**Field-spraying hexacopter**

**Who and why**
- Spraying contractors and mid-sized farms need to treat crops on wet, steep or small fields where a tractor sinks or tramples.
- The product is a battery-electric six-rotor drone that sprays and also looks at the crop.

**Load and spraying**
- Rated load: 120 kg of liquid, at least 90 L, density up to 1.2 kg/L.
- Flow: at least 10 L/min.
- One 0.14 h flight empties a full load.
- At most 1.5 L stays behind with the nose 10° down.
- Filled through an upright 150 mm funnel.
- Whatever holds the liquid comes off for washing without opening the electronics.

**Size and handling**
- At most 115 kg without liquid.
- At most 3.2 m across the turning rotors.
- On the road: 2.5 m long, 1.2 m wide and 1.5 m high at most, made ready by hand.
- Stands over 300 mm stubble.
- Batteries change without tools; no battery lift above 20 kg.

**Cameras**
- Carries our zoom camera (120 mm diameter, 115 mm long, 0.52 kg), stabilised. It pans 140° each way, tilts from straight down to 20° up, and rolls 30° each way.
- Two fixed crop cameras look ahead.

**Environment and safety**
- Rain, dust and pesticide mist: IP54.
- No more than 120 V DC, the extra-low-voltage limit.
- A person beside it, or the pilot by radio, can cut rotors and spray without relying on software.

**Business**
- 40 a year.
- A mid-priced professional machine: cost matters, but not above reliability.
- We are a small aircraft builder with an assembly hall. Regional suppliers cover castings, plastics, machining, composites, sheet metal, extrusions, printing, welding, rubber, electronics and finishing.

---

**What a full load asks of six rotors**

I budget 93 kg for the aircraft without liquid. Counting every lead and hose, my estimate reaches 101 kg, so I size the lift for 221 kg, or 36.8 kgf per rotor in a hover. A 780 mm propeller of 457 mm pitch should give 33 kgf for 7.4 kW at 4,500 rpm, and 56 kgf for 16.5 kW at 5,900 rpm. Torque follows thrust, so the loaded hover takes about 17.5 N m from a motor rated at 18. Full thrust takes its 27 N m peak. Six rotors give 336 kgf, 1.52 times the weight.

The 3.2 m limit would allow 1,040 mm rotors with 40 mm gaps. They would hover on a quarter less power. At equal thrust, though, torque grows with diameter, so they need 36 N m motors and longer side arms. I keep the smaller direct drive. The price is a tip speed of 241 m/s, hence noise, and a short flight.

At 5,900 rpm a 120 g blade pulls about 0.12 × 0.18 × 618² = 8.2 kN. A hardened 10 mm sleeve hands that to seats 2.6 mm deep in both hub bars: 8,200 / (2 × 10 × 2.6) = 158 MPa on 6061-T6. The blade screw only clamps.

**Liquid outside, batteries inside**

One central 100 L tank of the same length and height would be twice as wide, about 440 mm. It would push the batteries outward and be awkward to remove. Two 50 L tanks, on saddles at the two sides of the chassis, lift out sideways and leave a slot for the packs. Their fillers stand outboard, so the funnel clears the body by a few millimetres.

The cost is roll balance. If one pump stops, a full tank against an empty one makes 60 × 9.81 × 0.275 = 162 N m. The four side rotors can hold that with about 54 N each, and a flow meter on each side shows the fault.

A single battery would weigh 34 kg, so I use two of 17 kg. They slide in from the rear, one above the other, onto blind-mate sockets, and a thumb screw holds each. Twenty-eight cells reach 117.6 V when charged.

**Arms that come off by hand**

One arm points ahead and one astern, so both can stay on for the road. The four side arms must go. A hinge would put the arm's bending into a pin and latch and flex the power leads. Instead each arm slides 70 mm into a stub, a union nut draws it home, and its plug parts with it. The owner then has four loose arms to stow.

At full thrust the longer side arm bends its spigot with 549 N × 570 mm = 313 N m at the key. On the 41.9/34 mm ring that is 77 MPa. The key hole lies in the most stressed fibre and about triples it, to some 230 MPa. That is below the yield of 7075-T6, but fatigue at the hard-anodised hole has to be worked out before release, and the ring thickened if it falls short. The key lies on top in the fore stubs and underneath in the aft ones, so a fore arm cannot go home upright in an aft stub, nor an aft arm in a fore one.

**A box between the arms**

The front arm is the longest lever: 549 N × 855 mm = 470 N m at its root. Two 3 mm 7075-T6 plates, 67 mm apart between centres, take it as a 7 kN couple. Four 2 mm webs, tabbed and bonded in, close them to a box. Local plate stress is estimated at 80 MPa, still to be tested. The arms are 50/44 mm carbon tube.

**Standing in stubble**

Carbon legs lean out 20° to aluminium skids on a 976 mm track. The welded chassis uses 40 × 50 × 2.5 rails with a plate across each end over the leg. The lowest conduits pass about 355 mm above the ground and the nozzle tips about 360 mm. I estimate that the chassis gives way near 4 g; a drop test must confirm it.

**Two short booms**

A boom across the aircraft would spread nozzles wider, but beyond 1.2 m it needs folding joints. I run a 910 mm boom fore and aft beside each tank, inside the road width. The nozzle rows are only 910 mm apart, so the swath depends on the rotors' wash and must be measured.

Twenty hollow-cone tips spray 13 L/min. Tips of 0.6 L/min at 3 bar would pass only 12 / √1.2 = 11 L/min at 1.2 kg/L and need 9.1 min for 100 L, so each is rated 0.8. Each pump can give 7 L/min at 3 bar and is set to 6.5. Its ten tips then take 3 × 1.2 × (6.5 / 8)² = 2.4 bar, which leaves 0.6 bar for hose and meter. Each tank floor has a sump falling 11° to its outlet. The manifold's bore is anodised and epoxy-lined.

**Keeping the camera still**

All three axes use the same design of direct drive: a 0.42 N m motor, two ball bearings, an encoder and a hollow shaft, which on the pan axis passes the leads.

- Tilt: the barrel sits 5 mm aft on its trunnions to balance. If 2 kg were still 5 mm off, it would ask 0.10 N m.
- Roll: 0.52 kg, 5 mm off, asks 0.03 N m.
- Pan: allowing 3 kg, 20 mm off, with the aircraft leaning 15°, it asks 0.15 N m.

Wind and acceleration use the rest. Dowels in grooves stop each axis past its range. Four rubber dampers carry the sensor head and everything below it.

**Power, leads and stopping**

The loaded hover takes 6 × 7.4 × (221/198)^1.5 = 52 kW at the shafts, about 59 kW from the packs at 89 % efficiency. That is 285 A through each pack's socket and main switch, both rated 300 A (245 A with 100 L of water), so this is a tight point too. Two copper bars feed a lead pair inside every arm. Conduits carry the sensor leads; 12 mm suction and 8 mm pressure hoses carry the spray.

A stop button, two radio relays and a pull-out link lie in series in both switches' enable loops. Any one cuts rotors and pumps. Button and link lie inside the ring of turning rotors, so a helper beside the aircraft carries a stop transmitter, as the pilot does. Each transmitter has its own relay, so neither can lift the other's stop, and both are tried before every flight. Transmitters, receiver and main switches work by fixed logic, not software. A relay moves only on a coded command, so a lost signal does not drop the aircraft.

**Making forty a year**

This volume pays for few tools.

- Frame tubes are sawn, drilled in jigs and welded. Plates are laser-cut; the lower body and trays are also folded.
- Couplings, pods and gimbal drives are turned; arm roots are milled.
- Fairings, saddles, yoke and barrel are sintered in PA12, which gives curved seats without moulds.
- The tanks are rotationally moulded HDPE, 3 mm thick with generous radii. Foam pads in the cages absorb about 1 % size variation.
- The canopy is vacuum-formed ASA with leaning sides, then routed.
- Only the foam skid caps use a press mould.

Motors, propellers, pumps, batteries, carbon tubes and all electronics but the power board are bought.

**Assembly and service**

The chassis gets its legs, trays, pumps and booms. The plate box is built with its roots, lower body and electronics, then lowered onto the chassis. Sensor head, tanks and canopy follow; side arms, propellers and packs come last. To wash a tank, its outlet and cage halves come off and it slides out under the finished body. Service loops let the canopy stand 250 mm up while still plugged in.

**Check against the brief**

Load: missed. Thrust is 1.52 times the weight, but hover torque has only 3 % in hand, and only if the six rotors share the weight equally. Should the changes bring the aircraft to its 115 kg limit, a loaded hover takes 18.6 N m per motor and 311 A per pack, beyond their ratings, and thrust drops to 336 / 235 = 1.43 times. An overheated motor, pack lead, pack socket or main switch drops the aircraft, so all four need higher continuous ratings, to be worked out for that weight, gusts and uneven sharing. Volume: met, 100 L. Nothing limits the fill, so liquid above 1.2 kg/L would overload it. The brief goes no higher, and each tank cap is lettered with that limit. Flow: 13 L/min by rating, to be tested. Flight: missed once the packs age. The spray takes 100 / 13 = 7.7 of the 8.4 min, which leaves 0.7 for climb and landing. Energy is to be tested: at 120 kg the mean is about 37 kW, so 0.14 h takes 5.2 of 5.8 kWh, a thin reserve. Aged cells could run flat in the air, so the flight controller counts the charge drawn against the capacity last measured on the charger, watches the voltage, and lands with a minute's power in hand. The tanks are then not yet empty, so the packs must grow, at most to 20 kg each. They have room only toward the rear, so their length and the aircraft's balance have to be worked out. At 115 kg without liquid the flight takes 5.9 kWh, and 20 kg packs worn to 80 % hold only 5.8 × 20/17 × 0.8 = 5.5, so the wear at which they are replaced has to be worked out too. Residue: estimated at 1 L in all, to be tested. Funnel: clears by 4 mm as drawn, with its rim 317 − 75 = 242 mm from the middle and the canopy at 238; the tolerances of tank and canopy have to be worked out against that, and the filler moved outboard if they use it up. Tank removal: met, as only outlet and cage halves come off and the body stays closed.

Mass: still open, estimated at 93 to 101 kg. Packs of 20 kg would raise the upper figure to 107 kg, which leaves 8 kg for the other changes; whether stronger motors, pack leads, sockets and switches keep within that must be weighed. Rotor span: met, 2.89 m. Road size: met at 2.22 × 1.06 × 1.33 m, with blades folded and side arms off. Stubble: met, about 355 mm. Battery handling: met, 17 kg now, at most 20 kg later, and thumb screws.

Camera: fits, 120 mm across in a 153 mm bore, its 115 mm length ending 6 mm inside the barrel's front edge; ranges met at 160° pan each way, 90° down to 30° up, and 40° roll each way. Stabilisation is to be tested. Crop cameras: met, two. Voltage: met, 117.6 V. Independent stop: met by radio, for the pilot and for a helper beside it, each with a transmitter and a relay of his own and no software between; the receiver's decoding and its reach are to be tested. IP54: filters, seals and drains are there, to be tested. Cost: not costed; parts and assembly have to be priced for forty a year before release.

The model that follows doesn't have the stronger motors, pack leads, sockets and switches or the larger packs yet, and I will not release it until all are in and the open tests are passed.

design.py (build123d, millimetres) builds the pieces and their assembly, and ends with product, the parts list, where each made piece names the folder of its shop programs. Its other words: bodies: what moves as one, the first standing still; joins: how the copies of a body hold; joints: a tree, each at 0 in the pose drawn; stops: copies that meet at the end of a range; cables: drawn only; order: each copy with the way it comes from, and how far; show: about six seconds of the product at work; carries: the load of its use; yearly: how many are made in a year; spec: the ratings, loads, sizes and flows of such a product; drives: what moves each axis; tools: tool points with their payload; balances: it walks, flies, swims or balances. Part 1 of 6:

FILE: design.py
import functools
import math

from build123d import *


SIDES = (1, -1)
UP = (Align.CENTER, Align.CENTER, Align.MIN)
DOWN = (Align.CENTER, Align.CENTER, Align.MAX)
PITCH = {3: 0.5, 4: 0.7, 5: 0.8, 6: 1, 12: 1.75}  # ISO coarse threads
CLEAR = {3: 3.4, 4: 4.5, 5: 5.5, 6: 6.6}  # clearance holes
CLINCH_HOLE = 8.7  # for M6 clinch nuts
PILOT = 2.3  # for 2.9 thread-forming screws
BOND = 0.2  # glue gap on a diameter, or under a pad
FIT = 0.4  # the same for a sintered or welded seat
EDGE_BREAK, BRUSHED_EDGE = 0.3, 0.2  # on cut edges that a hand or a lead meets: chamfered, or brushed on folded sheet

# Landing gear. The legs are carbon tube; the skids, to which the struts are welded, are aluminium
SKID_X, SKID_Y, SKID_Z = 488, -40, 36
SKID_D, SKID_WALL, SKID_LENGTH = 44, 2, 790
SKID_CAP_LENGTH, SKID_CAP_SEAT = 66, 38
LEG_TILT, LEG_SPAN = 20, 630
LEG_W, LEG_WALL, LEG_FROM = 38, 2.2, 112  # places on a leg count from the skid's axis
LEG_BOLTS, LEG_PLUG_AT, LEG_PLUG_D = (136, 396), 320, 6
STRUT_D, STRUT_WALL, STRUT_FROM, STRUT_TO = 26, 2, -15, 165
STUB_W, STUB_WALL, STUB_FROM, CRUSH_D, CRUSH_WALL = 33, 3, 345, 10, 1.5
BUSH_LENGTH, BUSH_LIP = 50, 2

# Chassis
RAIL_X, RAIL_W, RAIL_LENGTH, RAIL_Z, FRAME_H, FRAME_WALL = 336, 40, 676, 453, 50, 2.5
FRAME_TOP = RAIL_Z + FRAME_H
LEG_TOP = (RAIL_Z - SKID_Z) / math.cos(math.radians(LEG_TILT))
BEAM_W, BEAM_LENGTH = 30, 2 * RAIL_X - RAIL_W
POST_X, POST_W, POST_WALL = 80, 25, 2
BRIDGE_T, BRIDGE_W, BRIDGE_BOLT_X, BRIDGE_HOLE = 8, 36, 112, 5.8
KNOB_D, KNOB_H, RAIL_CAP_T = 40, 14, 3
RAIL_END_T, RAIL_END_HOLE = 4, 16  # a plate welded across each end keeps the rail square over its leg

# Tanks and cages
TANK_X, TANK_Y, TANK_Z = 275, 20, 697
TANK_W, TANK_L, TANK_H, TANK_WALL = 220, 710, 356, 3
TANK_R, TANK_BEVEL, TANK_BLEND = 55, 36, 30
NECK_X, NECK_D, NECK_H, NECK_SPIGOT, FILLER_D, NECK_PITCH = 42, 90, 14, 84, 80, 4  # a funnel of 150 stands upright beside the body
TURRET_D, TURRET_RISE, TURRET_FLARE = 104, 3, 15  # the flat under the filler
SUMP_L, SUMP_FLAT, SUMP_DEPTH, SUMP_DRAFT, SUMP_R = 370, 56, 30, 5, 8  # the floor falls 11 degrees to the outlet
OUTLET_X, OUTLET_D, OUTLET_NECK_D, OUTLET_NECK_H, OUTLET_PITCH, OUTLET_DROP = -14, 34, 40, 10, 3, 18
SUMP_Z = -TANK_H / 2 - SUMP_DEPTH
TICK_Y, TICK_PITCH, TICK_COUNT, TICK_DEPTH = -75, 20, 12, 0.3
BEAM_Y = 200
BEAM_YS = (TANK_Y - BEAM_Y, TANK_Y + BEAM_Y)
SADDLE_L, SADDLE_W, SADDLE_HORN, SADDLE_BOLTS, SADDLE_H = 216, 24, 30, (-24, 24), TANK_Z - TANK_H / 2 - FRAME_TOP
SADDLE_SEAT, SADDLE_WALL, SADDLE_POCKETS = 11, 2.5, [(-52, 42), (0, 34), (52, 42)]  # the pockets' x and length
CAGE_D, CAGE_WALL, CAGE_R, BELT_Z = 14, 1, 62, -6
SIDE_GAP, PAD_GAP, PAD_T, PAD_W, PAD_L = 4, 6, 8.5, 12, 100  # foam pads take up the 1 % by which a moulded tank strays
HOOP_X, HOOP_Y, HOOP_TOP = (TANK_W + CAGE_D) / 2 + SIDE_GAP, BEAM_Y + SADDLE_W / 2, (TANK_H + CAGE_D) / 2 + PAD_GAP
FOOT_ANGLE, FOOT_L, FOOT_BOLT, INSERT_L = 45, 26, 13, 6
BELT_PLATE_W, BELT_PLATE_H, BELT_PLATE_T, BELT_PLATE_CORNER = 22, 64, 2, 6
BELT_X, BELT_Y = HOOP_X + CAGE_D + BELT_PLATE_T, (TANK_L + CAGE_D) / 2 + PAD_GAP
BELT_SPLIT, SPIGOT_L, SPIGOT_SCREW_Y = 0.4, 40, 10  # each cage parts in the middle of its belt

# Booms
BOOM_X, BOOM_Y, BOOM_Z, BOOM_LENGTH = 455, -25, 472, 910
MANIFOLD_W, MANIFOLD_WALL, PORT_BOSS_D, PORT_BOSS_H, PORT_SPIGOT = 16, 1.5, 16, 12, 12
CHORD_D, CHORD_X, CHORD_Z, RIDGE_Z = 8, 20, 20, 54
LACING_D, LACING_R, LACING_PITCH, LACING_BAYS = 4, 6, 176, 5
PAIR_PITCH, PAIR_GAP, PAIRS = 190, 64, 5
NOZZLE_YS = [(k - (PAIRS - 1) / 2) * PAIR_PITCH + s * PAIR_GAP / 2 for k in range(PAIRS) for s in (-1, 1)]
BOOM_STUD_D, BOOM_STUD_H, BOOM_STUD_YS = 10, 30, [y for k, y in enumerate(NOZZLE_YS) if k % 3]
BOOM_PLATE_T, BOOM_END_T, BRACKET_Y, LUG_T = 3, 5, 285, 5
BRACKET_BOLTS = [(-82, 11), (-62, 11)]
NOZZLE_THREAD, NOZZLE_PITCH, NOZZLE_STUD, NOZZLE_LENGTH, SEAL_T, NOZZLE_FLATS = 10, 1, 11.5, 83, 1.5, 27
TIP_THREAD, TIP_PITCH, TIP_DEPTH, TIP_H, TIP_FLATS, TIP_ORIFICE = 20, 1, 10, 5, 19, 1.5  # a hollow cone needs no aiming
NOZZLE_ROOM, NOZZLE_NECK_ROOM, NOZZLE_NECK_BORE, NOZZLE_BORE = 60, 71, 14, 5
PRESSURE_D, SUCTION_D, PUSH_IN = 8, 12, 18  # push-in tubes and the length of their sockets

# Trays, packs and pumps. The two packs slide in from the rear, one above the other, onto their sockets
TRAY_W, TRAY_T, TRAY_H, TRAY_FROM, TRAY_TO, TRAY_SCREW_X, TRAY_PITCH = 132, 2, 40, -195, 360, 46, 203
TRAY_FLOOR_HOLE, TRAY_WALL_HOLE = 72, 22  # they lighten the tray
TRAY_ZS = (FRAME_TOP, FRAME_TOP + TRAY_PITCH)
RUNG_LENGTH = 2 * POST_X - POST_W
DOCK_Y, DOCK_L, DOCK_SEAT = BEAM_YS[0], 24, 14
BATTERY_W, BATTERY_L, BATTERY_H = 122, 490, 172
BATTERY_Y = DOCK_Y + (DOCK_L + BATTERY_L) / 2
LOCK_Y = BATTERY_Y + BATTERY_L / 2 + 18
TOE_W, TOE_PLAY, DOCK_FLARE = 70, 0.3, 5
GUIDE_Y, GUIDE_Z, GUIDE_L, GUIDE_H, GUIDE_LEAD = 272, 14, 100, 14, 25
GUIDE_T = (TRAY_W - BATTERY_W) / 2 - TRAY_T - 0.5
PACK_PORT_Z, PACK_PORT_W, PACK_PORT_H, PACK_PORT_DEPTH, PACK_SCREW_X = 145, 72, 30, 14, 45
SOCKET_PLATE_W, SOCKET_PLATE_H, SOCKET_PLATE_T, SOCKET_FLANGE_T, SOCKET_HOOD = 172, 48, 3, 4, 26
SOCKET_NOSE, PACK_PIN_D, PACK_PIN_OUT = SOCKET_PLATE_T + (POST_W + DOCK_L) / 2 + PACK_PORT_DEPTH, 10, 16
PUMP_X, PUMP_Y, PUMP_FEET, PUMP_H, PUMP_PORTS = 104, -60, 66, 76, (-45, -15)
PUMP_PLATE_W, PUMP_PLATE_L, PUMP_PLATE_T, PUMP_PLATE_SCREW_X = 264, 150, 3, 31
RADAR_Y, RADAR_SCREWS = 280, 25

# Arms and rotors. No arm has a hinge: for the road the blades fold and the four side arms pull out by hand, which leaves a width of 1,060
ARM_Z, ARM_D, ARM_WALL, ARM_END = 1000, 50, 3, 80  # a tube ends so far from its motor's axis
BODY_X, FRONT_ROOT_Y, REAR_ROOT_Y, NOSE_Y, TAIL_Y, PAN_REAR_Y = 232, -210, 175, -622, 405, 420
# where it leaves the body (x, y), heading, from there out to the motor and back to the root block, blades' heading, sense
ARMS = [
    (0, NOSE_Y, -90, 453, BEAM_YS[0] - NOSE_Y, 32, 1),
    (BODY_X, FRONT_ROOT_Y, -21, 605, 65, 32, -1),
    (BODY_X, REAR_ROOT_Y, 25, 505, 65, -12, 1),
    (0, TAIL_Y, 90, 625, TAIL_Y - BEAM_YS[1], 32, -1),
    (-BODY_X, REAR_ROOT_Y, 155, 505, 65, 40, 1),
    (-BODY_X, FRONT_ROOT_Y, -159, 605, 65, 45, -1),
]
CLAMP_W, CLAMP_H, CLAMP_T, CLAMP_BOLT, CLAMP_SLIT, CLAMP_R = 72, 64, 12, 30.5, 3, 2
ROOT_L, ROOT_WEB, ROOT_R, ROOT_THREAD, ROOT_HOLE, HANGER_BACK = 80, 4, 6.5, 15, 5.2, 165
ROOT_SCREWS = [(i * CLAMP_BOLT, j * (ROOT_L - CLAMP_T) / 2) for i in SIDES for j in SIDES]  # across and along; the first two close the slit
# A cross bolt in the root, and a pin through each bonded end of a tube, in holes drilled in one line, set the motor upright and hold it on
CROSS_HOLE, TUBE_BOLT, TUBE_PIN_D, TUBE_PLUG_L = 5.1, 11, 5, 56
ROOT_BOLT = (0, (CLAMP_T - ROOT_L) / 2)
TUBE_PLUG_D, TUBE_PLUG_BORE = ARM_D - 2 * ARM_WALL - BOND, 38
# A side arm's spigot slides into the stub that stays in the body, and its collar is the union nut. Places count outward from the body's edge
COLLAR_D, COLLAR_FROM, COLLAR_TO = 64, 20, 66
COLLAR_THREAD, COLLAR_PITCH, COLLAR_LOCK_AT = 58, 1.5, 57
ARM_STUB_D, ARM_STUB_SHOULDER, ARM_STUB_FACE, ARM_STUB_BORE, ARM_STUB_NECK, ARM_SOCKET_AT = 60, 8, 40, 42, 36, -62
ARM_STUB_FROM = ROOT_BOLT[1] - TUBE_BOLT - ARMS[1][4]
SPIGOT_FROM, SPIGOT_PLAY, SPIGOT_BORE, SPIGOT_FLANGE, SPIGOT_FLANGE_T = -30, 0.06, 34, 56, 6
HARD_SKIN = 0.025  # stub and spigot are hard anodised on their fits and thread too, and half of the skin grows outward
KEY_D, KEY_AT, ARM_PLUG_L, ARM_PLUG_NOSE = 5, 35, 28, (28, 12)
LONG_ARM, TAIL_ARM = (arm[3] + arm[4] - ROOT_BOLT[1] + TUBE_BOLT - ARM_END for arm in ARMS[::3])
FORE_ARM, AFT_ARM = (arm[3] - COLLAR_TO - ARM_END for arm in ARMS[1:3])
# A foam block on each stub fills the notches of body and canopy: its corners (toward nose or tail, up, radius)
COLLAR_SEAL_L, FOAM_BORE = 30, 48.5
FORE_COLLAR_SEAL, REAR_COLLAR_SEAL = [(35.5, -35, 34), (35.5, 35, 4), (-34, 35, 26), (-34, -35, 33)], [(40, -35, 4), (40, 35, 35), (-33, 35, 26), (-33, -35, 32)]
# The motor stands on a floor low in its pod, over the controller; air comes in through the lid and leaves by the bell's top
POD_D, POD_H, POD_WALL, POD_LID_T, CUFF_D = 116, 66, 3, 3, 56
POD_SEAT, POD_FLOOR_T, POD_PILOT, POD_VENT_D, POD_VENT_PCD = -5, 5, 44, 16, 66
POD_LEAD_HOLES = [(6.5, -16, 11), (-6.5, -16, 11), (16.5, -13, 5)]  # across, up, diameter
LEAD_BUSH_WALL, LEAD_BUSH_L = 1, 8  # each has a rubber bush, sealed round its lead with silicone
MOTOR_D, MOTOR_H, MOTOR_SHAFT, DRIVE_PIN_Y = 114, 85, 12, 12.5  # two pins drive the hub either way round; its nut only holds it down
MOTOR_HOLES, MOTOR_FOOT = [(i * 28, j * 38) for i in SIDES for j in SIDES], 11
POD_SLEEVE_D, POD_SLEEVE_WALL = 9, 1.5
CONTROLLER_X, CONTROLLER_CASE, POD_LAMP_D = 7, (82, 66, 19), 18
HUB_D, HUB_W, HUB_T, HUB_BOSS, HUB_CAP_BAR, HUB_CAP_T = 80, 37, 12, 35, 8, 15
HUB_COVER_D, HUB_COVER_WALL, HUB_COVER_SLOTS = 84, 1.5, 14
PIVOT_X, SHANK_W, SHANK_T, WASHER_T, PROP_D = 30, 24, 12, 1, 780
PIVOT_D, WAVE_ROOM = 10, 0.8
HUB_GAP = SHANK_T + 2 * WASHER_T + WAVE_ROOM
BLADE_SLEEVE_L, BLADE_SLEEVE_PLAY = 20, 0.02  # the sleeve hands the blade's pull to bored seats in hub and cap, and its screw only clamps
BLADE_SEAT = (BLADE_SLEEVE_L - HUB_GAP) / 2
FOLD = 180 - math.degrees(math.asin((HUB_BOSS + SHANK_W) / 2 / PIVOT_X))
BLADE_PITCH = 457  # 18 inches: 33 kgf at 4,500 rpm and 7.4 kW, 56 kgf at 5,900 rpm and 16.5 kW
BLADE_CONE = 3  # at this rise the blade's centrifugal pull cancels its lift's moment on the hub
BLADE_CENTROID = 0.43  # of the chord, behind the leading edge: each section is pitched about this point, so that the blade's mass lies on the cone
# from the pivot, chord, thickness, leading edge
AEROFOILS = [(92, 82, 9, 24), (150, 82, 7, 25), (250, 72, 5, 23), (335, 54, 3, 18), (PROP_D / 2 - PIVOT_X, 38, 2, 12)]
BLADE = [(44, 23, 2, 11, 11.5), (62, 44, 20, 10, 17), *((x, chord, math.degrees(math.atan(BLADE_PITCH / math.tau / (x + PIVOT_X))), thick, lead) for x, chord, thick, lead in AEROFOILS)]

PLATE_T, EAVE = 3, 4  # behind the canopy the lower plate is the roof, and stands out over the walls
LOWER_Z, UPPER_Z = ARM_Z - CLAMP_H / 2 - PLATE_T, ARM_Z + CLAMP_H / 2
# half outlines from nose to tail, and the windows on each side
SHOULDER = [(178, -231), (216, -245.5), (228, -208)]
LOWER_RIM = [(96, -478), (122, -400), (146, -305), *SHOULDER, (228, REAR_ROOT_Y - 2), (BODY_X + EAVE, REAR_ROOT_Y + 12), (BODY_X + EAVE, PAN_REAR_Y + EAVE)]
UPPER_RIM = [(44, -475), (44, -262), (100, -222), *SHOULDER, (228, REAR_ROOT_Y - 8), (200, REAR_ROOT_Y + 28), (122, 232), (44, 232), (44, 268)]
LOWER_WINDOWS = [[(42, -440), (92, -440), (106, -380), (42, -380)], [(42, -338), (118, -338), (150, -240), (90, -226), (42, -262)], [(120, -112), (205, -135), (205, 105), (150, 80), (120, 56)],
                 [(52, 275), (100, 275), (52, 335)]]
UPPER_WINDOWS = [[(120, -105), (205, -135), (205, -72), (120, -72)], [(120, -8), (205, -8), (205, 105), (150, 80), (120, 56)]]
# on the middle line: y, width, length
FORE_SLOT, LEAD_SLOT_W = (-114, 76, 24), 104  # the lower plate's is wider, for the arms' leads
LOWER_SLOTS, UPPER_SLOTS = [(-340, 50, 180), (-25, 80, 130), (110, 110, 110), (305, 56, 60)], [(-280, 44, 80), (-25, 128, 138), (98, 80, 70)]
BOARD_W, BOARD_L, BOARD_T, BOARD_Y, BOARD_LIFT, STACK_H = 120, 130, 1.6, -25, 10, 50
# Four shear webs, tabbed and bonded into both plates, close them to a box
WEB_T, WEB_X, WEB_FROM, WEB_TO, CROSS_WEB_YS = 2, 105.8, -200, 228, (BOARD_Y - 73, BOARD_Y + 73)
TAB_L, TAB_SLOT, WEB_TABS, CROSS_WEB_TABS = 16, 2.4, (-190, -120, -20, 80, 150, 205), (-80, 80)
WEB_WINDOWS = [(y, 0, 40) for y in (-158, -52, 14, 118, 180)]  # along, above the arms' axes, diameter
CROSS_WEB_WINDOWS = [(0, 6, 36), *((k * 70, 0, 36) for k in SIDES)]
BOARD_TOP = LOWER_Z + PLATE_T + BOARD_LIFT + BOARD_T
SHELF_W, SHELF_L, SHELF_ARM, SHELF_T = 84, 62, 13, 1.5  # the flight controller's shelf
BOARD_HOLES = [(x, y) for x in (-54, 54) for y in (-59, 59)]
BOARD_INLET, PUMP_PLUGS = (30, 39), [(k * 46, -27) for k in SIDES]  # an XT60 socket and two XT30

# The avionics lie on pads of foam tape: place, case, and sockets in each end
DECK, SOCKET_PITCH = UPPER_Z + PLATE_T, 12
AVIONICS = {
    "Flight controller": ((0, BOARD_Y, BOARD_TOP + STACK_H + SHELF_T), (76, 56, 20), 5), "Bus hub": ((0, BEAM_YS[0], DECK), (130, 40, 16), 10),
    "Image computer": ((0, -375, DECK), (90, 70, 30), 3), "Radio": ((0, BEAM_YS[1], DECK), (62, 46, 22), 4), "Positioning receiver": ((-160, -40, DECK), (64, 44, 16), 2),
    "Power module": ((160, -40, DECK), (80, 56, 28), 3), "Backup module": ((86, -70, DECK), (36, 26, 12), 2),
}

PAN_Z, PAN_T, PAN_R, PAN_GAP = 900, 0.8, 1.2, 0.6
CHIN_Y, CHEEK_ANGLE, CHEEK_KNEE = -495, 20, 65
CHIN_X = BODY_X - (FRONT_ROOT_Y - CHIN_Y) * math.tan(math.radians(CHEEK_ANGLE))
CHIN_H, CHEEK_H, FLANK_H, REAR_H, NOTCH_R = 62, 138, 122, 62, 34
EDGE_SEAL_W, EDGE_SEAL_LEG, EDGE_SEAL_FROM = 4.8, 5, REAR_ROOT_Y + 0.5  # on the low walls, under the roof; its sponge is squeezed by a third
REAR_RADAR_H, DRAIN_D, DRAINS = 27, 10, [(k * x, y) for x, y in ((130, -390), (150, 398)) for k in SIDES]
PORT_D, PORT_PITCH, PORT_H = 20, 47, 24
FAN_ALONG, FAN_H, GRILLE_D, FAN_FILTER_D = 80, 68, 96, 86
CHEEK_SCREWS = [(75, 12), (40, 12)]  # from the cheek's rear end, and height
LOUVRE_Y, LOUVRE_PITCH, LOUVRES, LOUVRE_W, LOUVRE_H, LOUVRE_MID = -18, 23, 7, 12, 82, 58
CONDUIT_S, CONDUIT_H, CONDUIT_HOLE = 190, 76, 18
MOUNT_S, MOUNT_H, MOUNT_T, MOUNT_LEAN = 45, 71, 10, 1.1  # the canopy's rubber mounts on the cheeks, which give to its lean
BUTTON_Y, BUTTON_H, BUTTON_D = -160, 34, 22
LINK_YS, LINK_H, LINK_W, LINK_T = (190, 385), 38, 32, 16
LINK_FLANGE, LINK_FLANGE_T, LINK_SCREW_Y = 62, 3, 26
FLANK_VENT_Y, FLANK_VENT_H = 305, 33  # the round breather between the link's sockets
LINK_BLOCK_T, LINK_BLOCK_SCREW_Y = 10, 24  # a block behind each link socket hands the plug's pull to floor and lower plate
LINK_BLOCK_X = BODY_X - PAN_T - LINK_BLOCK_T / 2
LINK_FLOOR_SCREWS, LINK_PLATE_SCREWS = ([(LINK_BLOCK_X, y + k * LINK_BLOCK_SCREW_Y) for y in LINK_YS] for k in (-1, 1))
SWITCH_X, SWITCH_Y, SWITCH_CASE, SWITCH_POLE_H = 72, -210, (62, 90, 52), 39  # each pack's main switch, on the floor
SWITCH_FEET = [(k * 20, -12) for k in SIDES]
SWITCH_SCREWS = [(k * SWITCH_X + x, SWITCH_Y + y) for k in SIDES for x, y in SWITCH_FEET]
# Two bus bars, plus in front, stand on insulators and hand the packs' current to the arms, whose lugs a driver reaches through both plates
BAR_YS, BAR_L, BAR_W, BAR_T, INSULATOR_X, INSULATOR_H = (-45, 10), 210, 30, 4, 95, 18
BAR_MID_X, BAR_SIDE_X = 9, 32
BAR_BOLTS = (-SWITCH_X, -BAR_SIDE_X, BAR_MID_X, BAR_SIDE_X, SWITCH_X)
BAR_Z, INSULATORS = PAN_Z + PAN_T + INSULATOR_H, [(k * INSULATOR_X, y) for y in BAR_YS for k in SIDES]
SPACER_D, SPACER_LENGTH = 10, LOWER_Z - PAN_Z - PAN_T
MAIN_SPACERS = [(k * BRIDGE_BOLT_X, y) for y in BEAM_YS for k in (1, 0, -1)]
CORNER_SPACERS, MIDDLE_SPACERS = [p for p in MAIN_SPACERS if p[0]], [p for p in MAIN_SPACERS if not p[0]]
HEAD_SPACERS = [(k * 80, y) for y in (-462, -358) for k in SIDES]
REAR_SPACERS = [(k * 195, 340) for k in SIDES]
GROMMETS, GROMMET_D, PACK_LEAD_X, PACK_LEAD_D, ARM_LEAD_D = [(k * SWITCH_X, -300) for k in SIDES], 50, 12, 12, 8
PUMP_GROMMETS, PUMP_GROMMET_D, PUMP_LEAD_Y = [(k * 150, -48) for k in SIDES], 22, 4
SEAL_W, FLANK_SEAL_T, CHEEK_SEAL_T = 6, 5.2, (3.6, 2.6)  # foam tape between body and canopy, as it sits: squeezed by a third
SKIRT_SEAL, SKIRT_SEAL_T = [(3, 44), (68, 130)], (14.8, 4.6)  # along the cheek and up it, behind the canopy's skirt
TAIL_SEAL = [(213, 211.5), (62, 400)]  # on the lower plate, inside the canopy's rim
# A foam gasket on each end fairing fills the canopy's open end: half its outline about the arm, and the upper corners' radius
GASKET_T, NOSE_GASKET, TAIL_GASKET = 6, ([(66.5, -55.5), (51.5, 39.5)], 12), ([(62.5, -32), (48, 43)], 18)
FILTER_SCREWS, FILTER_T = [(y, h) for y in (-62, 133) for h in (20, 58)], 1.2  # y and height

# Canopy: height, then the corners of half its plan from nose to tail, and their radius
CANOPY = [
    (925, [(48, -648), (125, -557), (245, -211), (245, 182), (48, 430)], 28),
    (985, [(46, -640), (120, -551), (241, -210), (241, 180), (46, 423)], 28),
    (1035, [(48, -627), (117, -541), (236, -209), (236, 177), (46, 410)], 30),
    (1072, [(60, -578), (117, -507), (224, -203), (228, 175), (54, 386)], 32),
    (1106, [(72, -496), (120, -438), (204, -190), (215, 170), (60, 348)], 34),
    (1141, [(78, -368), (118, -322), (170, -168), (185, 154), (64, 280)], 36),
    (1168, [(72, -220), (104, -185), (126, -108), (132, 122), (62, 180)], 38),
]
CANOPY_WALL, CANOPY_SHEET, RIM_Z, DECK_Z, TAIL_RIM_Z, FLANK_RIM_Z, ARCH_R = 1.3, 2, 945, 1168, 969, 1016, 35
CREASE = 2  # the level where the skirt meets the crown
CUT_FOOT_Y, CUT_HEAD_Y = -450, -378
INSERT_T = 2
BROW_CAPS, BROW_CAP_D = [(k * 32, -290, 1163) for k in SIDES], 22  # two low round caps at the top of the brow panel
DISC_Y, DISC_Z, DISC_D, DISC_H, DISC_FOOT, DISC_POST_D = 35, 1262, 290, 20, 7, 8
DISC_POSTS = [(k * x, y) for x, y in ((85, -22), (95, 92)) for k in SIDES]
AERIALS = [(k * x, y) for x, y in ((100, 14), (62, 130)) for k in SIDES]
AERIAL_D, AERIAL_FOOT_D, AERIAL_TOP = 7, 9, 1327
COMPASS_Y, COMPASS_H = -130, 16
LAMPS = [(0, -85), (70, 90)]
STOP_AT, DECK_CABLE = (66, -78), (0, DISC_Y)
RECEIVER_AT, RECEIVER_CASE, RECEIVER_HOLE, RECEIVER_TAIL = (90, 125), (34, 28, 20), 18, (20, 60, 7)
DECK_CABLE_HOLE, DECK_WASHER_T, TIE_WALL = 12, 1.2, 2
# Each antenna screws from outside onto a bulkhead socket in the deck: SMA, 1/4-36 UNS
SMA_D, SMA_PITCH, SMA_HOLE, SMA_LENGTH, SMA_GRIP = 6.35, 0.706, 6.5, 11, 5
SMA_PLACES, SMA_SEAT = [*AERIALS, DECK_CABLE], DECK_Z - CANOPY_WALL + SMA_LENGTH - SMA_GRIP
PILLAR_LENGTH = DECK_Z - CANOPY_WALL - DECK_WASHER_T - UPPER_Z - PLATE_T

# Sensor head
HEAD_W, HEAD_L, HEAD_H, HEAD_Y, HEAD_Z, HEAD_WALL = 220, 155, 88, -405, 775, 2.5
HEAD_FACE_T, HEAD_LID_T, EYE_X, EYE_D, EYE_BORE, HEAD_SCREW_SEAT = 3, 2, 54, 62, 50, 7
FACE_SCREWS = [(i * 102, j * 35.5) for i in SIDES for j in SIDES]
HEAD_SCREWS = [(i * 101, j * 55) for i in SIDES for j in SIDES]
HEAD_SIDE_SCREW_Y = 44
# on the head's floor: place, case, and sockets across and along the lid
HEAD_UNITS = {"Gimbal controller": ((-72, 30, 4), (40, 60, 16), (2, 2)), "Head hub": ((73, 16, 4), (44, 62, 16), (3, 4))}
DAMPER_H = 15
STANDOFF_H = PAN_Z - HEAD_Z - HEAD_H - HEAD_LID_T - DAMPER_H

# Gimbal
PAN_Y, TILT_Z = -390, 530
COLUMN_D, COLUMN_Z, COLUMN_FLANGE, COLUMN_PCD, GLAND_ZS = 74, 670, 92, 83, (756, 727)
GLAND_THREAD, GLAND_PITCH, GLAND_STUD, GLAND_LENGTH, CONDUIT_D = 20, 1.5, 9, 36, 18  # EN 60423
GLAND_SEAT_X, GLAND_SEAT_W = COLUMN_D / 2 + 2, 28  # a flat for the glands' seals
GIMBAL_HUB_D, GIMBAL_HUB_H, HUB_PCD, CROSS_SCREW = 58, 18, 46, 10
YOKE_TOP, YOKE_T, YOKE_DEPTH, YOKE_X, YOKE_FLAT, YOKE_KNEE = 123, 13, 56, 96, 60, 75
BOSS_D, BOSS_END, IDLER_END = 88, 145, 113
BARREL_D, BARREL_WALL, BARREL_FRONT, BARREL_REAR, DOME_R, TRUNNION_D = 158, 2.5, 98, 60, 100, 80
BALANCE_Y = 5  # the barrel lies so far to the rear on its trunnions, which brings its centre of mass onto the tilt axis
BEZEL_H, WINDOW_D, ROLL_FACE = 14, 130, 42
FINDER_BOX = (50, 104, 132)  # the rangefinder's housing
FINDER_BOX_Y, FINDER_BOX_Z, FINDER_EYES, FINDER_LAMP_Z, FINDER_LAMP_D = -28, -4, (18, -28), 48, 8
# One drive serves pan, tilt and roll; its heights count from the output face
DRIVE_D, DRIVE_FLANGE, DRIVE_PCD, FLANGE_Z, HOUSING_H, SHIELD_T = 54, 66, 60, 30, 34, 3
STACK_Z, LEAD_TURN = 14.5, 170
SHAFT_D, SHAFT_TAIL, SHAFT_BORE, SHAFT_FROM, SHAFT_TO = 20, 15, 10, -17, 44
SHIELD_SPIGOT, SPRING_ROOM = 4, 0.8
FRONT_BEARING_Z, REAR_BEARING_Z, SHIELD_TOP, ENCODER_Z = 2, 34, 41, 41.5
JOURNAL = 0.008  # k6, in the bearings
STOP_R, STOP_D, STOP_DEPTH, STOP_SPARE = 20.5, 4, 3.5, 5  # dowels in the housing run in a groove that ends so many degrees past the range
PAN_RANGE, TILT_RANGE, ROLL_RANGE = 160, (-90, 30), 40
TILT_UP_SPARE, TILT_UP_ROOM = 1, 4  # upward the tilt's groove ends sooner, and a hollow under the yoke's front edge clears the barrel so many degrees past the range
STOP_L, STOP_DRILL, STOP_DRILLED, CROSS_SCREW_HOLE = 8, 3.8, 6.8, 4.1  # the dowels' holes are blind, so that those not used let nothing in
VENT_D, VENT_WALL, BOSS_VENT_Z = 9, 3, 21  # membrane plugs at the lowest points of the barrel and the tilt drive's boss
PAN_FACE = TILT_Z + YOKE_TOP + GIMBAL_HUB_H + 1

# The bought fans and gimbal motors, from their data sheets
FAN_S = 80  # side of the square frame
FAN_T = 25  # depth of the frame
FAN_P = 71.5  # pitch of the four screw holes
FAN_HOLE = 4.3  # screw hole
FAN_FL = 4  # thickness of each of the two flanges
FAN_BORE = 76.4  # air duct's inner diameter
FAN_HUB = 35  # rotor hub's diameter
FAN_BLADES = 7  # blades
FAN_ARMS = 4  # struts that hold the motor
FAN_ARM = 3  # depth of the struts
FAN_WIRE = 1.4  # lead's outer diameter
GIMBAL_OD = 50  # stator's outer diameter
GIMBAL_STACK = 14  # length of the lamination stack
GIMBAL_LEN = 22  # stator's length over both end windings
GIMBAL_GAP_D = 35  # stator's inner diameter
GIMBAL_GAP = 0.6  # air gap between rotor and stator
GIMBAL_BORE = 26  # rotor's bore
GIMBAL_RIM = 1.6  # bare rim on the stack's end faces, outside the windings
GIMBAL_SLOTS = 18  # stator slots
GIMBAL_POLES = 20  # rotor poles
GIMBAL_WIRE = 1.4  # phase lead's outer diameter


def at(x, y, z, up=(0, 0, 1), ahead=None):
    """A place whose z points along up and whose x points along ahead."""
    return Location(Plane((x, y, z), x_dir=ahead or ((0, 1, 0) if up[0] else (1, 0, 0)), z_dir=up))


def turn(degrees):
    return Rot(0, 0, degrees)


def circle_of(diameter, count, start=45):
    return [(diameter / 2 * math.cos(a), diameter / 2 * math.sin(a)) for a in (math.radians(start + k * 360 / count) for k in range(count))]


def both_sides(half):
    return half + [(-x, y) for x, y in reversed(half)]


def outline(points, radius=0, plane=Plane.XY):
    """A polygon with rounded corners."""
    with BuildSketch() as sketch:
        with BuildLine():
            Polyline(*points, close=True)
        make_face()
        if radius:
            fillet(sketch.vertices(), radius)
    face = sketch.face()
    return plane * (face if face.normal_at().Z > 0 else -face)


def turned(outside, inside=()):
    """A body of revolution about z. Both profiles are (diameter, z), from the bottom up."""
    back = list(reversed(inside)) or [(0, outside[-1][1]), (0, outside[0][1])]
    with BuildPart() as body:
        revolve(outline([(d / 2, z) for d, z in [*outside, *back]], plane=Plane.XZ), Axis.Z)
    return body.part


def point_of(d):
    """The height of a 118 degree drill's cone."""
    return d / 2 / math.tan(math.radians(59))


def tapped(d, depth, pitch=None):
    """A blind tapped hole down from z = 0, with its tap drill's run-on."""
    pitch = pitch or PITCH[d]
    core, deep = d - pitch, depth + 3 * pitch
    return turned([(0.01, -deep - point_of(core)), (core, -deep), (core, -depth), (d, -depth), (d, 0)])


def rod(d, length):
    """A round cutter or pin, up from z = 0."""
    return Solid.make_cylinder(d / 2, length)


def box_tube(w, h, wall, r=2):
    with BuildSketch() as section:
        RectangleRounded(w, h, r)
        if r > wall:
            RectangleRounded(w - 2 * wall, h - 2 * wall, r - wall, mode=Mode.SUBTRACT)
        else:
            Rectangle(w - 2 * wall, h - 2 * wall, mode=Mode.SUBTRACT)
    return section.sketch


def bent(points, radius, d, wall=0):
    """Tube or rod along a line with round bends."""
    with BuildPart() as tube:
        with BuildLine() as path:
            FilletPolyline(*points, radius=radius)
        with BuildSketch(Plane(points[0], z_dir=Vector(points[1]) - Vector(points[0]))):
            Circle(d / 2)
            if wall:
                Circle(d / 2 - wall, mode=Mode.SUBTRACT)
        sweep(path=path.line)
    return tube.part


def flat(sketch, thickness):
    with BuildPart() as plate:
        extrude(sketch, thickness, dir=(0, 0, 1))
    return plate.part


def brushed(face, t, folds, openings):
    """One flat of a folded sheet. The edges of its outline, but for the folds, and of openings of these widths are broken on both faces."""
    on_fold = lambda p: any(math.isclose(math.dist(a, p) + math.dist(p, b), math.dist(a, b)) for a, b in folds)
    width = lambda wire: round(min(wire.bounding_box().size.X, wire.bounding_box().size.Y), 1)
    with BuildPart() as panel:
        extrude(face, t, dir=(0, 0, 1))
        sides = panel.faces().filter_by(Axis.Z)
        free = [e for side in sides for e in side.outer_wire().edges() if e.length > 2 * t and not on_fold(tuple(e.center())[:2])]
        free += [e for side in sides for wire in side.inner_wires() if width(wire) in openings for e in wire.edges()]
        if free:
            chamfer(free, BRUSHED_EDGE)
    return panel.part


def folded(floor, walls, t, r, openings):
    """Sheet with walls folded up from its floor. Each wall: the ends of its fold, and its outline in (along the fold, height)."""
    with BuildPart() as sheet:
        add(brushed(floor, t, [(a, b) for a, b, _ in walls], openings))
        for a, b, wall in walls:
            along = (Vector(*b) - Vector(*a)).normalized()
            out = along.cross(Vector(0, 0, 1))
            with BuildSketch(Plane((*a, r + t), x_dir=out, z_dir=-along)):
                Circle(r + t)
                Circle(r, mode=Mode.SUBTRACT)
                Rectangle(r + t, r + t, align=(Align.MIN, Align.MAX), mode=Mode.INTERSECT)
            extrude(amount=math.dist(a, b), dir=along)
            add(Plane(Vector(*a) + out * r, x_dir=along, z_dir=out) * brushed(wall, t, [((0, r + t), (math.dist(a, b), r + t))], openings))
    return sheet.part


# ---------------------------------------------------------------- canopy and its fittings

def canopy_plan(level, inset):
    """The canopy's plan at one height, moved in by inset square to each facet."""
    ring = lambda k: [Vector(*p) for p in both_sides(CANOPY[k][1])]
    low, high = max(level - 1, 0), min(level + 1, len(CANOPY) - 1)
    here, below, above = ring(level), ring(low), ring(high)
    edges = []
    for i, a in enumerate(here):
        j = (i + 1) % len(here)
        out = (here[j] - a).normalized().cross(Vector(0, 0, 1))
        lean = out.dot(below[i] + below[j] - above[i] - above[j]) / 2 / (CANOPY[high][0] - CANOPY[low][0])
        edges.append((out, out.dot(a) - inset * math.hypot(1, lean * (2.1 if level == high else 1))))  # the crown flattens toward the deck
    corners = [((c * m.Y - d * n.Y) / n.cross(m).Z, (n.X * d - m.X * c) / n.cross(m).Z) for (n, c), (m, d) in zip(edges[-1:] + edges, edges)]
    return outline(corners, CANOPY[level][2] - inset, Plane.XY.offset(CANOPY[level][0]))


@functools.cache
def canopy_body(inset=0):
    with BuildPart() as body:
        plans = [canopy_plan(k, inset) for k in range(len(CANOPY))]
        loft(plans[:CREASE + 1])
        loft(plans[CREASE:])
        if inset > 0:
            split(bisect_by=Plane.XY.offset(DECK_Z - inset), keep=Keep.BOTTOM)
    return body.part


def canopy_trim():
    """The side's lower edge in (y, z), from nose to tail: it rises over the fan and arches over both arms."""
    top = ARM_Z + ARCH_R - 2
    run = math.sqrt(ARCH_R ** 2 - (FLANK_RIM_Z - top + ARCH_R) ** 2)
    with BuildSketch() as cut:
        with BuildLine():
            Polyline((FRONT_ROOT_Y, top), (CUT_HEAD_Y, top), (CUT_FOOT_Y, RIM_Z), (CUT_FOOT_Y, RIM_Z - 30), (TAIL_Y + 30, RIM_Z - 30), (TAIL_Y + 30, TAIL_RIM_Z),
                     (REAR_ROOT_Y + ARCH_R, TAIL_RIM_Z), (REAR_ROOT_Y + ARCH_R, top - ARCH_R))
            ThreePointArc((REAR_ROOT_Y + ARCH_R, top - ARCH_R), (REAR_ROOT_Y, top), (REAR_ROOT_Y - run, FLANK_RIM_Z))
            Line((REAR_ROOT_Y - run, FLANK_RIM_Z), (FRONT_ROOT_Y + run, FLANK_RIM_Z))
            RadiusArc((FRONT_ROOT_Y + run, FLANK_RIM_Z), (FRONT_ROOT_Y, top), -ARCH_R)
        make_face()
        fillet(cut.vertices().sort_by_distance((CUT_HEAD_Y, top, 0))[0], 40)
    return cut.face()


def deck_holes():
    return [*((p, CLEAR[5]) for p in DISC_POSTS), *((p, SMA_HOLE) for p in SMA_PLACES), (LAMPS[1], 16.2), (STOP_AT, 16.2), (LAMPS[0], 18), (RECEIVER_AT, RECEIVER_HOLE)]


def make_canopy():  # one formed sheet; the dark panels lie on it instead of in it
    with BuildPart() as canopy:
        add(canopy_body())
        add(canopy_body(CANOPY_WALL), mode=Mode.SUBTRACT)
        with Locations((0, (NOSE_Y + TAIL_Y) / 2, RIM_Z)):
            Box(600, TAIL_Y - NOSE_Y, 300, align=UP, mode=Mode.INTERSECT)
        extrude(Plane.YZ * canopy_trim(), 300, both=True, mode=Mode.SUBTRACT)
        for (x, y), d in deck_holes():
            with Locations((x, y, DECK_Z)):
                Cylinder(d / 2, 10, mode=Mode.SUBTRACT)
        add([mount * rod(CLEAR[5], 2 * MOUNT_T) for mount in MOUNTS], mode=Mode.SUBTRACT)
    return canopy.part


def canopy_insert(shape, reach, caps=()):
    """A dark panel that lies on the canopy, inside the outline shape."""
    with BuildPart() as panel:
        extrude(shape, reach)
        add(canopy_body(-INSERT_T), mode=Mode.INTERSECT)
        for top in caps:
            with Locations(top):
                Cylinder(BROW_CAP_D / 2, 10, align=DOWN)
        add(canopy_body(-BOND), mode=Mode.SUBTRACT)
    return panel.part


def make_brow_panel():
    return canopy_insert(outline(both_sides([(52, -570), (62, -420), (48, -262)]), 12, Plane.XY.offset(1060)), 120, BROW_CAPS)


@functools.cache
def make_nose_panel():
    """One on each cheek, as the front arm takes the middle of the nose."""
    (x0, y0), (x1, y1) = CANOPY[1][1][:2]
    along = Vector(x1 - x0, y1 - y0).normalized()
    out = along.cross(Vector(0, 0, 1))
    face = Plane(Vector(x0, y0) - out * 20, x_dir=along, z_dir=out)
    return canopy_insert(outline([(32, 954), (112, 954), (100, 1006), (28, 1006)], 6, face), 40)


@functools.cache
def make_side_vent():
    return canopy_insert(outline([(-455, 1050), (-255, 1058), (-268, 1088), (-345, 1080)], 2, Plane.YZ.offset(100)), 150)


def other_hand(piece):
    with BuildPart() as mirrored:
        add(mirror(piece, Plane.YZ, mode=Mode.PRIVATE))
    return mirrored.part


def make_nose_panel_right():
    return other_hand(make_nose_panel())


def make_side_vent_right():
    return other_hand(make_side_vent())


def end_fairing(low, length):
    """Closes an end of the canopy round its arm: x runs out along the arm, from the canopy's edge."""
    def shell(inset, start, end):
        with BuildPart(mode=Mode.PRIVATE) as body:
            loft([outline(both_sides([(66 - inset, low + inset), (56 - inset, 43 - inset)]), 20 - inset, Plane.YZ.offset(start)),
                  outline(both_sides([(33 - inset, max(low, -35) + inset), (33 - inset, 34 - inset)]), 30 - inset, Plane.YZ.offset(end))])
        return body.part
    with BuildPart() as fairing:
        add(shell(0, 0.5, length))
        add(shell(3, 0.5, length - 3), mode=Mode.SUBTRACT)
        add(at(0.5, 0, 0, (1, 0, 0)) * turned([(ARM_D + 6, 0), (ARM_D + 6, length), (COLLAR_D + 2, length), (COLLAR_D + 2, length + 3), (COLLAR_D - 2, length + 6)]))
        add(at(0, 0, 0, (1, 0, 0)) * rod(ARM_D + FIT, 2 * length), mode=Mode.SUBTRACT)
    return fairing.part


def make_nose():
    low = RIM_Z - ARM_Z - 2.5
    with BuildPart() as nose:
        add(end_fairing(low, 40))
        extrude(outline([(NOSE_Y - y, x) for x, y in both_sides([(44, NOSE_Y - 2), (66, NOSE_Y), (123, -555), (143, CHIN_Y - 1)])], plane=Plane.XY.offset(low)), 2)  # closes the underside
    return nose.part


def make_tail():
    return end_fairing(TAIL_RIM_Z - ARM_Z, 30)


def disc_body(inset):
    return turned([(DISC_D - 50 - inset, inset), (DISC_D - 8 - 2 * inset, 3 + inset), (DISC_D - 2 * inset, 8), (DISC_D - 2 * inset, 12)])


def make_disc_base():
    with BuildPart() as base:
        add(disc_body(0))
        add(disc_body(1.5), mode=Mode.SUBTRACT)
        with Locations(*[(x, y - DISC_Y, 1) for x, y in AERIALS]):
            Cylinder(AERIAL_FOOT_D / 2 + 2.5, 11, align=UP)
        add([Pos(x, y - DISC_Y) * turned([(DISC_POST_D + 1, -DISC_FOOT), (18, -2), (18, 2)]) for x, y in DISC_POSTS])
        for places, d in ((AERIALS, AERIAL_FOOT_D + FIT), (DISC_POSTS, CLEAR[4]), ([DECK_CABLE], DECK_CABLE_HOLE)):
            with Locations(*[(x, y - DISC_Y) for x, y in places]):
                Cylinder(d / 2, 40, mode=Mode.SUBTRACT)
    return base.part


def make_disc_lid():
    with BuildPart() as lid:
        add(turned([(DISC_D, 12), (DISC_D - 4, 15.5), (DISC_D - 20, 18), (DISC_D - 90, DISC_H)]))
        add(turned([(DISC_D - 7, 12), (DISC_D - 8, 14.3), (DISC_D - 21, 16.5), (DISC_D - 90, DISC_H - 1.5)]), mode=Mode.SUBTRACT)
        add(turned([(DISC_D - 3 - 2 * FIT, 9), (DISC_D - 3 - 2 * FIT, 12.5)], [(DISC_D - 7, 9), (DISC_D - 7, 12.5)]))
        with Locations((0, 0, DISC_H - 1)):
            with PolarLocations(DISC_D / 4, 8, 22.5):
                Box(DISC_D / 2 - 60, 1.2, 4, align=DOWN)  # ribs
        with Locations(*[(x, y - DISC_Y, 12) for x, y in AERIALS]):
            Cylinder(AERIAL_FOOT_D / 2 + 2.5, 6.6, align=UP)  # meets the base's boss, and closes the aerial's way off
            Cylinder(AERIAL_FOOT_D / 2 + FIT, 40, mode=Mode.SUBTRACT)
        with Locations(*[(x, y - DISC_Y, DISC_H) for x, y in DISC_POSTS]):
            with Locations((0, 0, -1.5)):
                Cylinder(6, DISC_H - 3.5, align=DOWN)
            CounterBoreHole(CLEAR[4] / 2, 4.2, DISC_H - DISC_SCREW_SEAT)
    return lid.part


POST_LENGTH, POST_STUD, POST_RELIEF, DISC_SCREW_SEAT = DISC_Z - DISC_FOOT - DECK_Z - DECK_WASHER_T, 12, (3.9, -1.6), 6
DISC_POST = [(4, -POST_STUD), (5, 0.5 - POST_STUD), (5, POST_RELIEF[1]), POST_RELIEF, (POST_RELIEF[0], 0), (DISC_POST_D, 0), (DISC_POST_D, POST_LENGTH)]


def make_disc_post():
    with BuildPart() as post:
        add(turned(DISC_POST))
        add(Pos(0, 0, POST_LENGTH) * tapped(4, 9), mode=Mode.SUBTRACT)
        add(at(-DISC_POST_D, 0, POST_LENGTH / 2, (1, 0, 0)) * rod(2.5, 2 * DISC_POST_D), mode=Mode.SUBTRACT)  # for a tommy bar
    return post.part


def spacer_profile(length):
    return [(SPACER_D - 1, 0), (SPACER_D, 0.5), (SPACER_D, length - 0.5), (SPACER_D - 1, length)]


SPACER_THREAD = 13


def spacer(length, thread):
    with BuildPart() as body:
        add(turned(spacer_profile(length)))
        add([place * tapped(thread, SPACER_THREAD) for place in (Pos(0, 0, length), Rot(180, 0, 0))], mode=Mode.SUBTRACT)
    return body.part


def make_pillar():
    return spacer(PILLAR_LENGTH, 5)


def make_tie():
    """Between the plates, under each pillar and over each corner spacer."""
    return round_tube(SPACER_D, TIE_WALL, 0, CLAMP_H)


def make_main_spacer():
    return spacer(SPACER_LENGTH, 5)


def make_spacer():
    return spacer(SPACER_LENGTH, 4)


# ---------------------------------------------------------------- lower body

def pan_folds():
    """The six folds, anticlockwise from the chin, each a little short of its corners."""
    back, cheek = PAN_R + PAN_T, math.radians(CHEEK_ANGLE)
    half = [(CHIN_X - back * math.tan(math.pi / 4 - cheek / 2), CHIN_Y + back), (BODY_X - back, FRONT_ROOT_Y + back * math.tan(cheek / 2)), (BODY_X - back, PAN_REAR_Y - back)]
    ring = [Vector(*p) for p in both_sides(half)]
    ends = [(a + (b - a).normalized() * PAN_GAP, b - (b - a).normalized() * PAN_GAP) for a, b in zip(ring[-1:] + ring, ring)]
    return [((a.X, a.Y), (b.X, b.Y)) for a, b in ends]


def pan_floor():
    with BuildSketch() as floor:
        add(outline([p for fold in pan_folds() for p in fold]))
        for places, d in ((MAIN_SPACERS + INSULATORS, CLEAR[5]), (HEAD_SPACERS + REAR_SPACERS + SWITCH_SCREWS, CLEAR[4]), (LINK_FLOOR_SCREWS, CLEAR[3]), (GROMMETS, GROMMET_D),
                          (PUMP_GROMMETS, PUMP_GROMMET_D), (DRAINS, DRAIN_D + BOND)):
            with Locations(*places):
                Circle(d / 2, mode=Mode.SUBTRACT)
    return floor.face()

def pan_walls():
    folds, foot, axis = pan_folds(), PAN_R + PAN_T, ARM_Z - PAN_Z
    chin_l, cheek_l, flank_l, rear_l = (math.dist(*fold) for fold in folds[:4])
    y0 = folds[2][0][1]
    with BuildSketch() as chin:
        add(outline([(0, foot), (chin_l, foot), (chin_l, CHIN_H), (0, CHIN_H)]))
        with Locations(*[(chin_l / 2 + k * PORT_PITCH, PORT_H) for k in (-1, 0, 1)]):
            Circle(PORT_D / 2 + 0.1, mode=Mode.SUBTRACT)
    with BuildSketch() as cheek:
        add(outline([(0, foot), (cheek_l, foot), (cheek_l, axis), (cheek_l - NOTCH_R, axis), (cheek_l - NOTCH_R, CHEEK_H), (CHEEK_KNEE, CHEEK_H), (0, CHIN_H)]))
        with Locations((cheek_l, axis)):
            Circle(NOTCH_R, mode=Mode.SUBTRACT)
        with Locations((cheek_l - FAN_ALONG, FAN_H)):
            Circle(FAN_BORE / 2, mode=Mode.SUBTRACT)
            with GridLocations(FAN_P, FAN_P, 2, 2):
                Circle(CLEAR[4] / 2, mode=Mode.SUBTRACT)
        with Locations((MOUNT_S, MOUNT_H), *[(cheek_l - s, h) for s, h in CHEEK_SCREWS]):
            Circle(CLEAR[4] / 2, mode=Mode.SUBTRACT)
    with BuildSketch() as pierced:
        add(cheek.sketch)
        with Locations((cheek_l - CONDUIT_S, CONDUIT_H)):
            Circle(CONDUIT_HOLE / 2, mode=Mode.SUBTRACT)
    with BuildSketch() as flank:
        rear = REAR_ROOT_Y - y0
        add(outline([(0, foot), (flank_l, foot), (flank_l, REAR_H), (rear, REAR_H), (rear, axis), (rear - NOTCH_R, axis), (rear - NOTCH_R, FLANK_H), (NOTCH_R, FLANK_H), (NOTCH_R, axis), (0, axis)]))
        with Locations((0, axis), (rear, axis)):
            Circle(NOTCH_R, mode=Mode.SUBTRACT)
        with Locations(*[(LOUVRE_Y + k * LOUVRE_PITCH - y0, LOUVRE_MID) for k in range(LOUVRES)]):
            RectangleRounded(LOUVRE_W, LOUVRE_H, 2, mode=Mode.SUBTRACT)
        with Locations((BUTTON_Y - y0, BUTTON_H)):
            Circle(BUTTON_D / 2 + 0.1, mode=Mode.SUBTRACT)
        with Locations(*[(y - y0, h) for y, h in FILTER_SCREWS]):
            Circle(CLEAR[4] / 2, mode=Mode.SUBTRACT)
    with BuildSketch() as linked:
        add(flank.sketch)
        with Locations(*[(y - y0, LINK_H) for y in LINK_YS]):
            RectangleRounded(LINK_W + BOND, LINK_T + BOND, 1, mode=Mode.SUBTRACT)
            with GridLocations(2 * LINK_SCREW_Y, 0, 2, 1):
                Circle(CLEAR[3] / 2, mode=Mode.SUBTRACT)
        with Locations((FLANK_VENT_Y - y0, FLANK_VENT_H)):
            Circle(PORT_D / 2 + 0.1, mode=Mode.SUBTRACT)
    with BuildSketch() as rear_wall:
        add(outline([(0, foot), (rear_l, foot), (rear_l, REAR_H), (0, REAR_H)]))
        for s, d in ((-RADAR_SCREWS, CLEAR[4]), (0, 16), (RADAR_SCREWS, CLEAR[4])):
            with Locations((rear_l / 2 + s, REAR_RADAR_H)):
                Circle(d / 2, mode=Mode.SUBTRACT)
    turned_over = lambda wall, length: Plane((length, 0, 0), x_dir=(-1, 0, 0), z_dir=(0, 0, -1)) * wall.face()
    faces = [chin.face(), cheek.face(), linked.face(), rear_wall.face(), turned_over(flank, flank_l), turned_over(pierced, cheek_l)]
    return [(a, b, face) for (a, b), face in zip(folds, faces)]


def make_lower_body():
    return folded(pan_floor(), pan_walls(), PAN_T, PAN_R, [LOUVRE_W])


def make_link_block():
    """Stands on the floor with its +x face on the flank."""
    with BuildPart() as block:
        Box(LINK_BLOCK_T, LINK_FLANGE, SPACER_LENGTH, align=UP)
        chamfer(block.edges().filter_by(Axis.Y).group_by(Axis.Z)[0].sort_by(Axis.X)[-1], PAN_R)
        with BuildSketch(Plane.YZ):
            with Locations((0, LINK_H - PAN_T)):
                RectangleRounded(LINK_W + FIT, LINK_T + FIT, 1)
            with Locations((0, 14)):
                RectangleRounded(38, 18, 4)
        extrude(amount=LINK_BLOCK_T, both=True, mode=Mode.SUBTRACT)
        with Locations((LINK_BLOCK_T / 2, 0, REAR_H - PAN_T - EDGE_SEAL_LEG - FIT)):
            Box(EDGE_SEAL_W - PAN_T + FIT, LINK_FLANGE, SPACER_LENGTH, align=UP, mode=Mode.SUBTRACT)  # room for the edge seal
        add([at(-LINK_BLOCK_T, k * LINK_SCREW_Y, LINK_H - PAN_T, (1, 0, 0)) * rod(PILOT, 2 * LINK_BLOCK_T) for k in SIDES], mode=Mode.SUBTRACT)
        with Locations((0, -LINK_BLOCK_SCREW_Y, 0), (0, LINK_BLOCK_SCREW_Y, SPACER_LENGTH)):
            Cylinder(PILOT / 2, 28, mode=Mode.SUBTRACT)
    return block.part


def bus_bar_face():
    with BuildSketch() as bar:
        RectangleRounded(BAR_L, BAR_W, 5)
        for xs, d in ((BAR_BOLTS, CLINCH_HOLE), ((-INSULATOR_X, INSULATOR_X), CLEAR[5])):
            with Locations(*[(x, 0) for x in xs]):
                Circle(d / 2, mode=Mode.SUBTRACT)
    return bar.face()


def make_bus_bar():
    return flat(bus_bar_face(), BAR_T)


def make_fan_grille():
    with BuildPart() as grille:
        add(turned([(GRILLE_D, 0), (GRILLE_D, 6), (GRILLE_D - 6, 9)], [(FAN_BORE, 0), (FAN_BORE, 6), (FAN_BORE + 6, 9)]))
        with PolarLocations(FAN_BORE / 4 + 1, 8, 10):
            Box(FAN_BORE / 2, 4, 6, align=UP)
        Cylinder(11, 8, align=UP)
        add(turned([(54, 0), (54, 3.2)], [(50, 0), (50, 3.2)]))  # finger guard
        Cylinder((FAN_FILTER_D + FIT) / 2, FILTER_T, align=UP, mode=Mode.SUBTRACT)
        with GridLocations(FAN_P, FAN_P, 2, 2):
            Cylinder(5.5, 2, align=UP)
            Cylinder(CLEAR[4] / 2, 10, mode=Mode.SUBTRACT)
        with Locations((0, 0, 2)):
            with GridLocations(FAN_P, FAN_P, 2, 2):
                Cylinder(4.3, 10, align=UP, mode=Mode.SUBTRACT)
    return grille.part


# ---------------------------------------------------------------- tanks and cages

def tank_sump(inset):
    """A trough that falls from both saddles to the outlet; its walls run on into the tank."""
    high = SUMP_DEPTH + 10
    def trapezium(run):
        foot = SUMP_FLAT / 2 - inset * math.tan(math.atan2(SUMP_DEPTH, run) / 2)
        return both_sides([(foot, SUMP_Z + inset), (foot + run * high / SUMP_DEPTH, SUMP_Z + inset + high)])
    with BuildPart() as sump:
        extrude(outline(trapezium((SUMP_L - SUMP_FLAT) / 2), plane=Plane.YZ.offset(OUTLET_X)), SUMP_FLAT, both=True)
        extrude(outline([(x + OUTLET_X, z) for x, z in trapezium(SUMP_DRAFT)], plane=Plane.XZ), SUMP_L, both=True, mode=Mode.INTERSECT)
        fillet([e for e in sump.edges() if e.center().Z < SUMP_Z + high - 1 and e.bounding_box().size.Y > 1], SUMP_R - inset)
    return sump.part
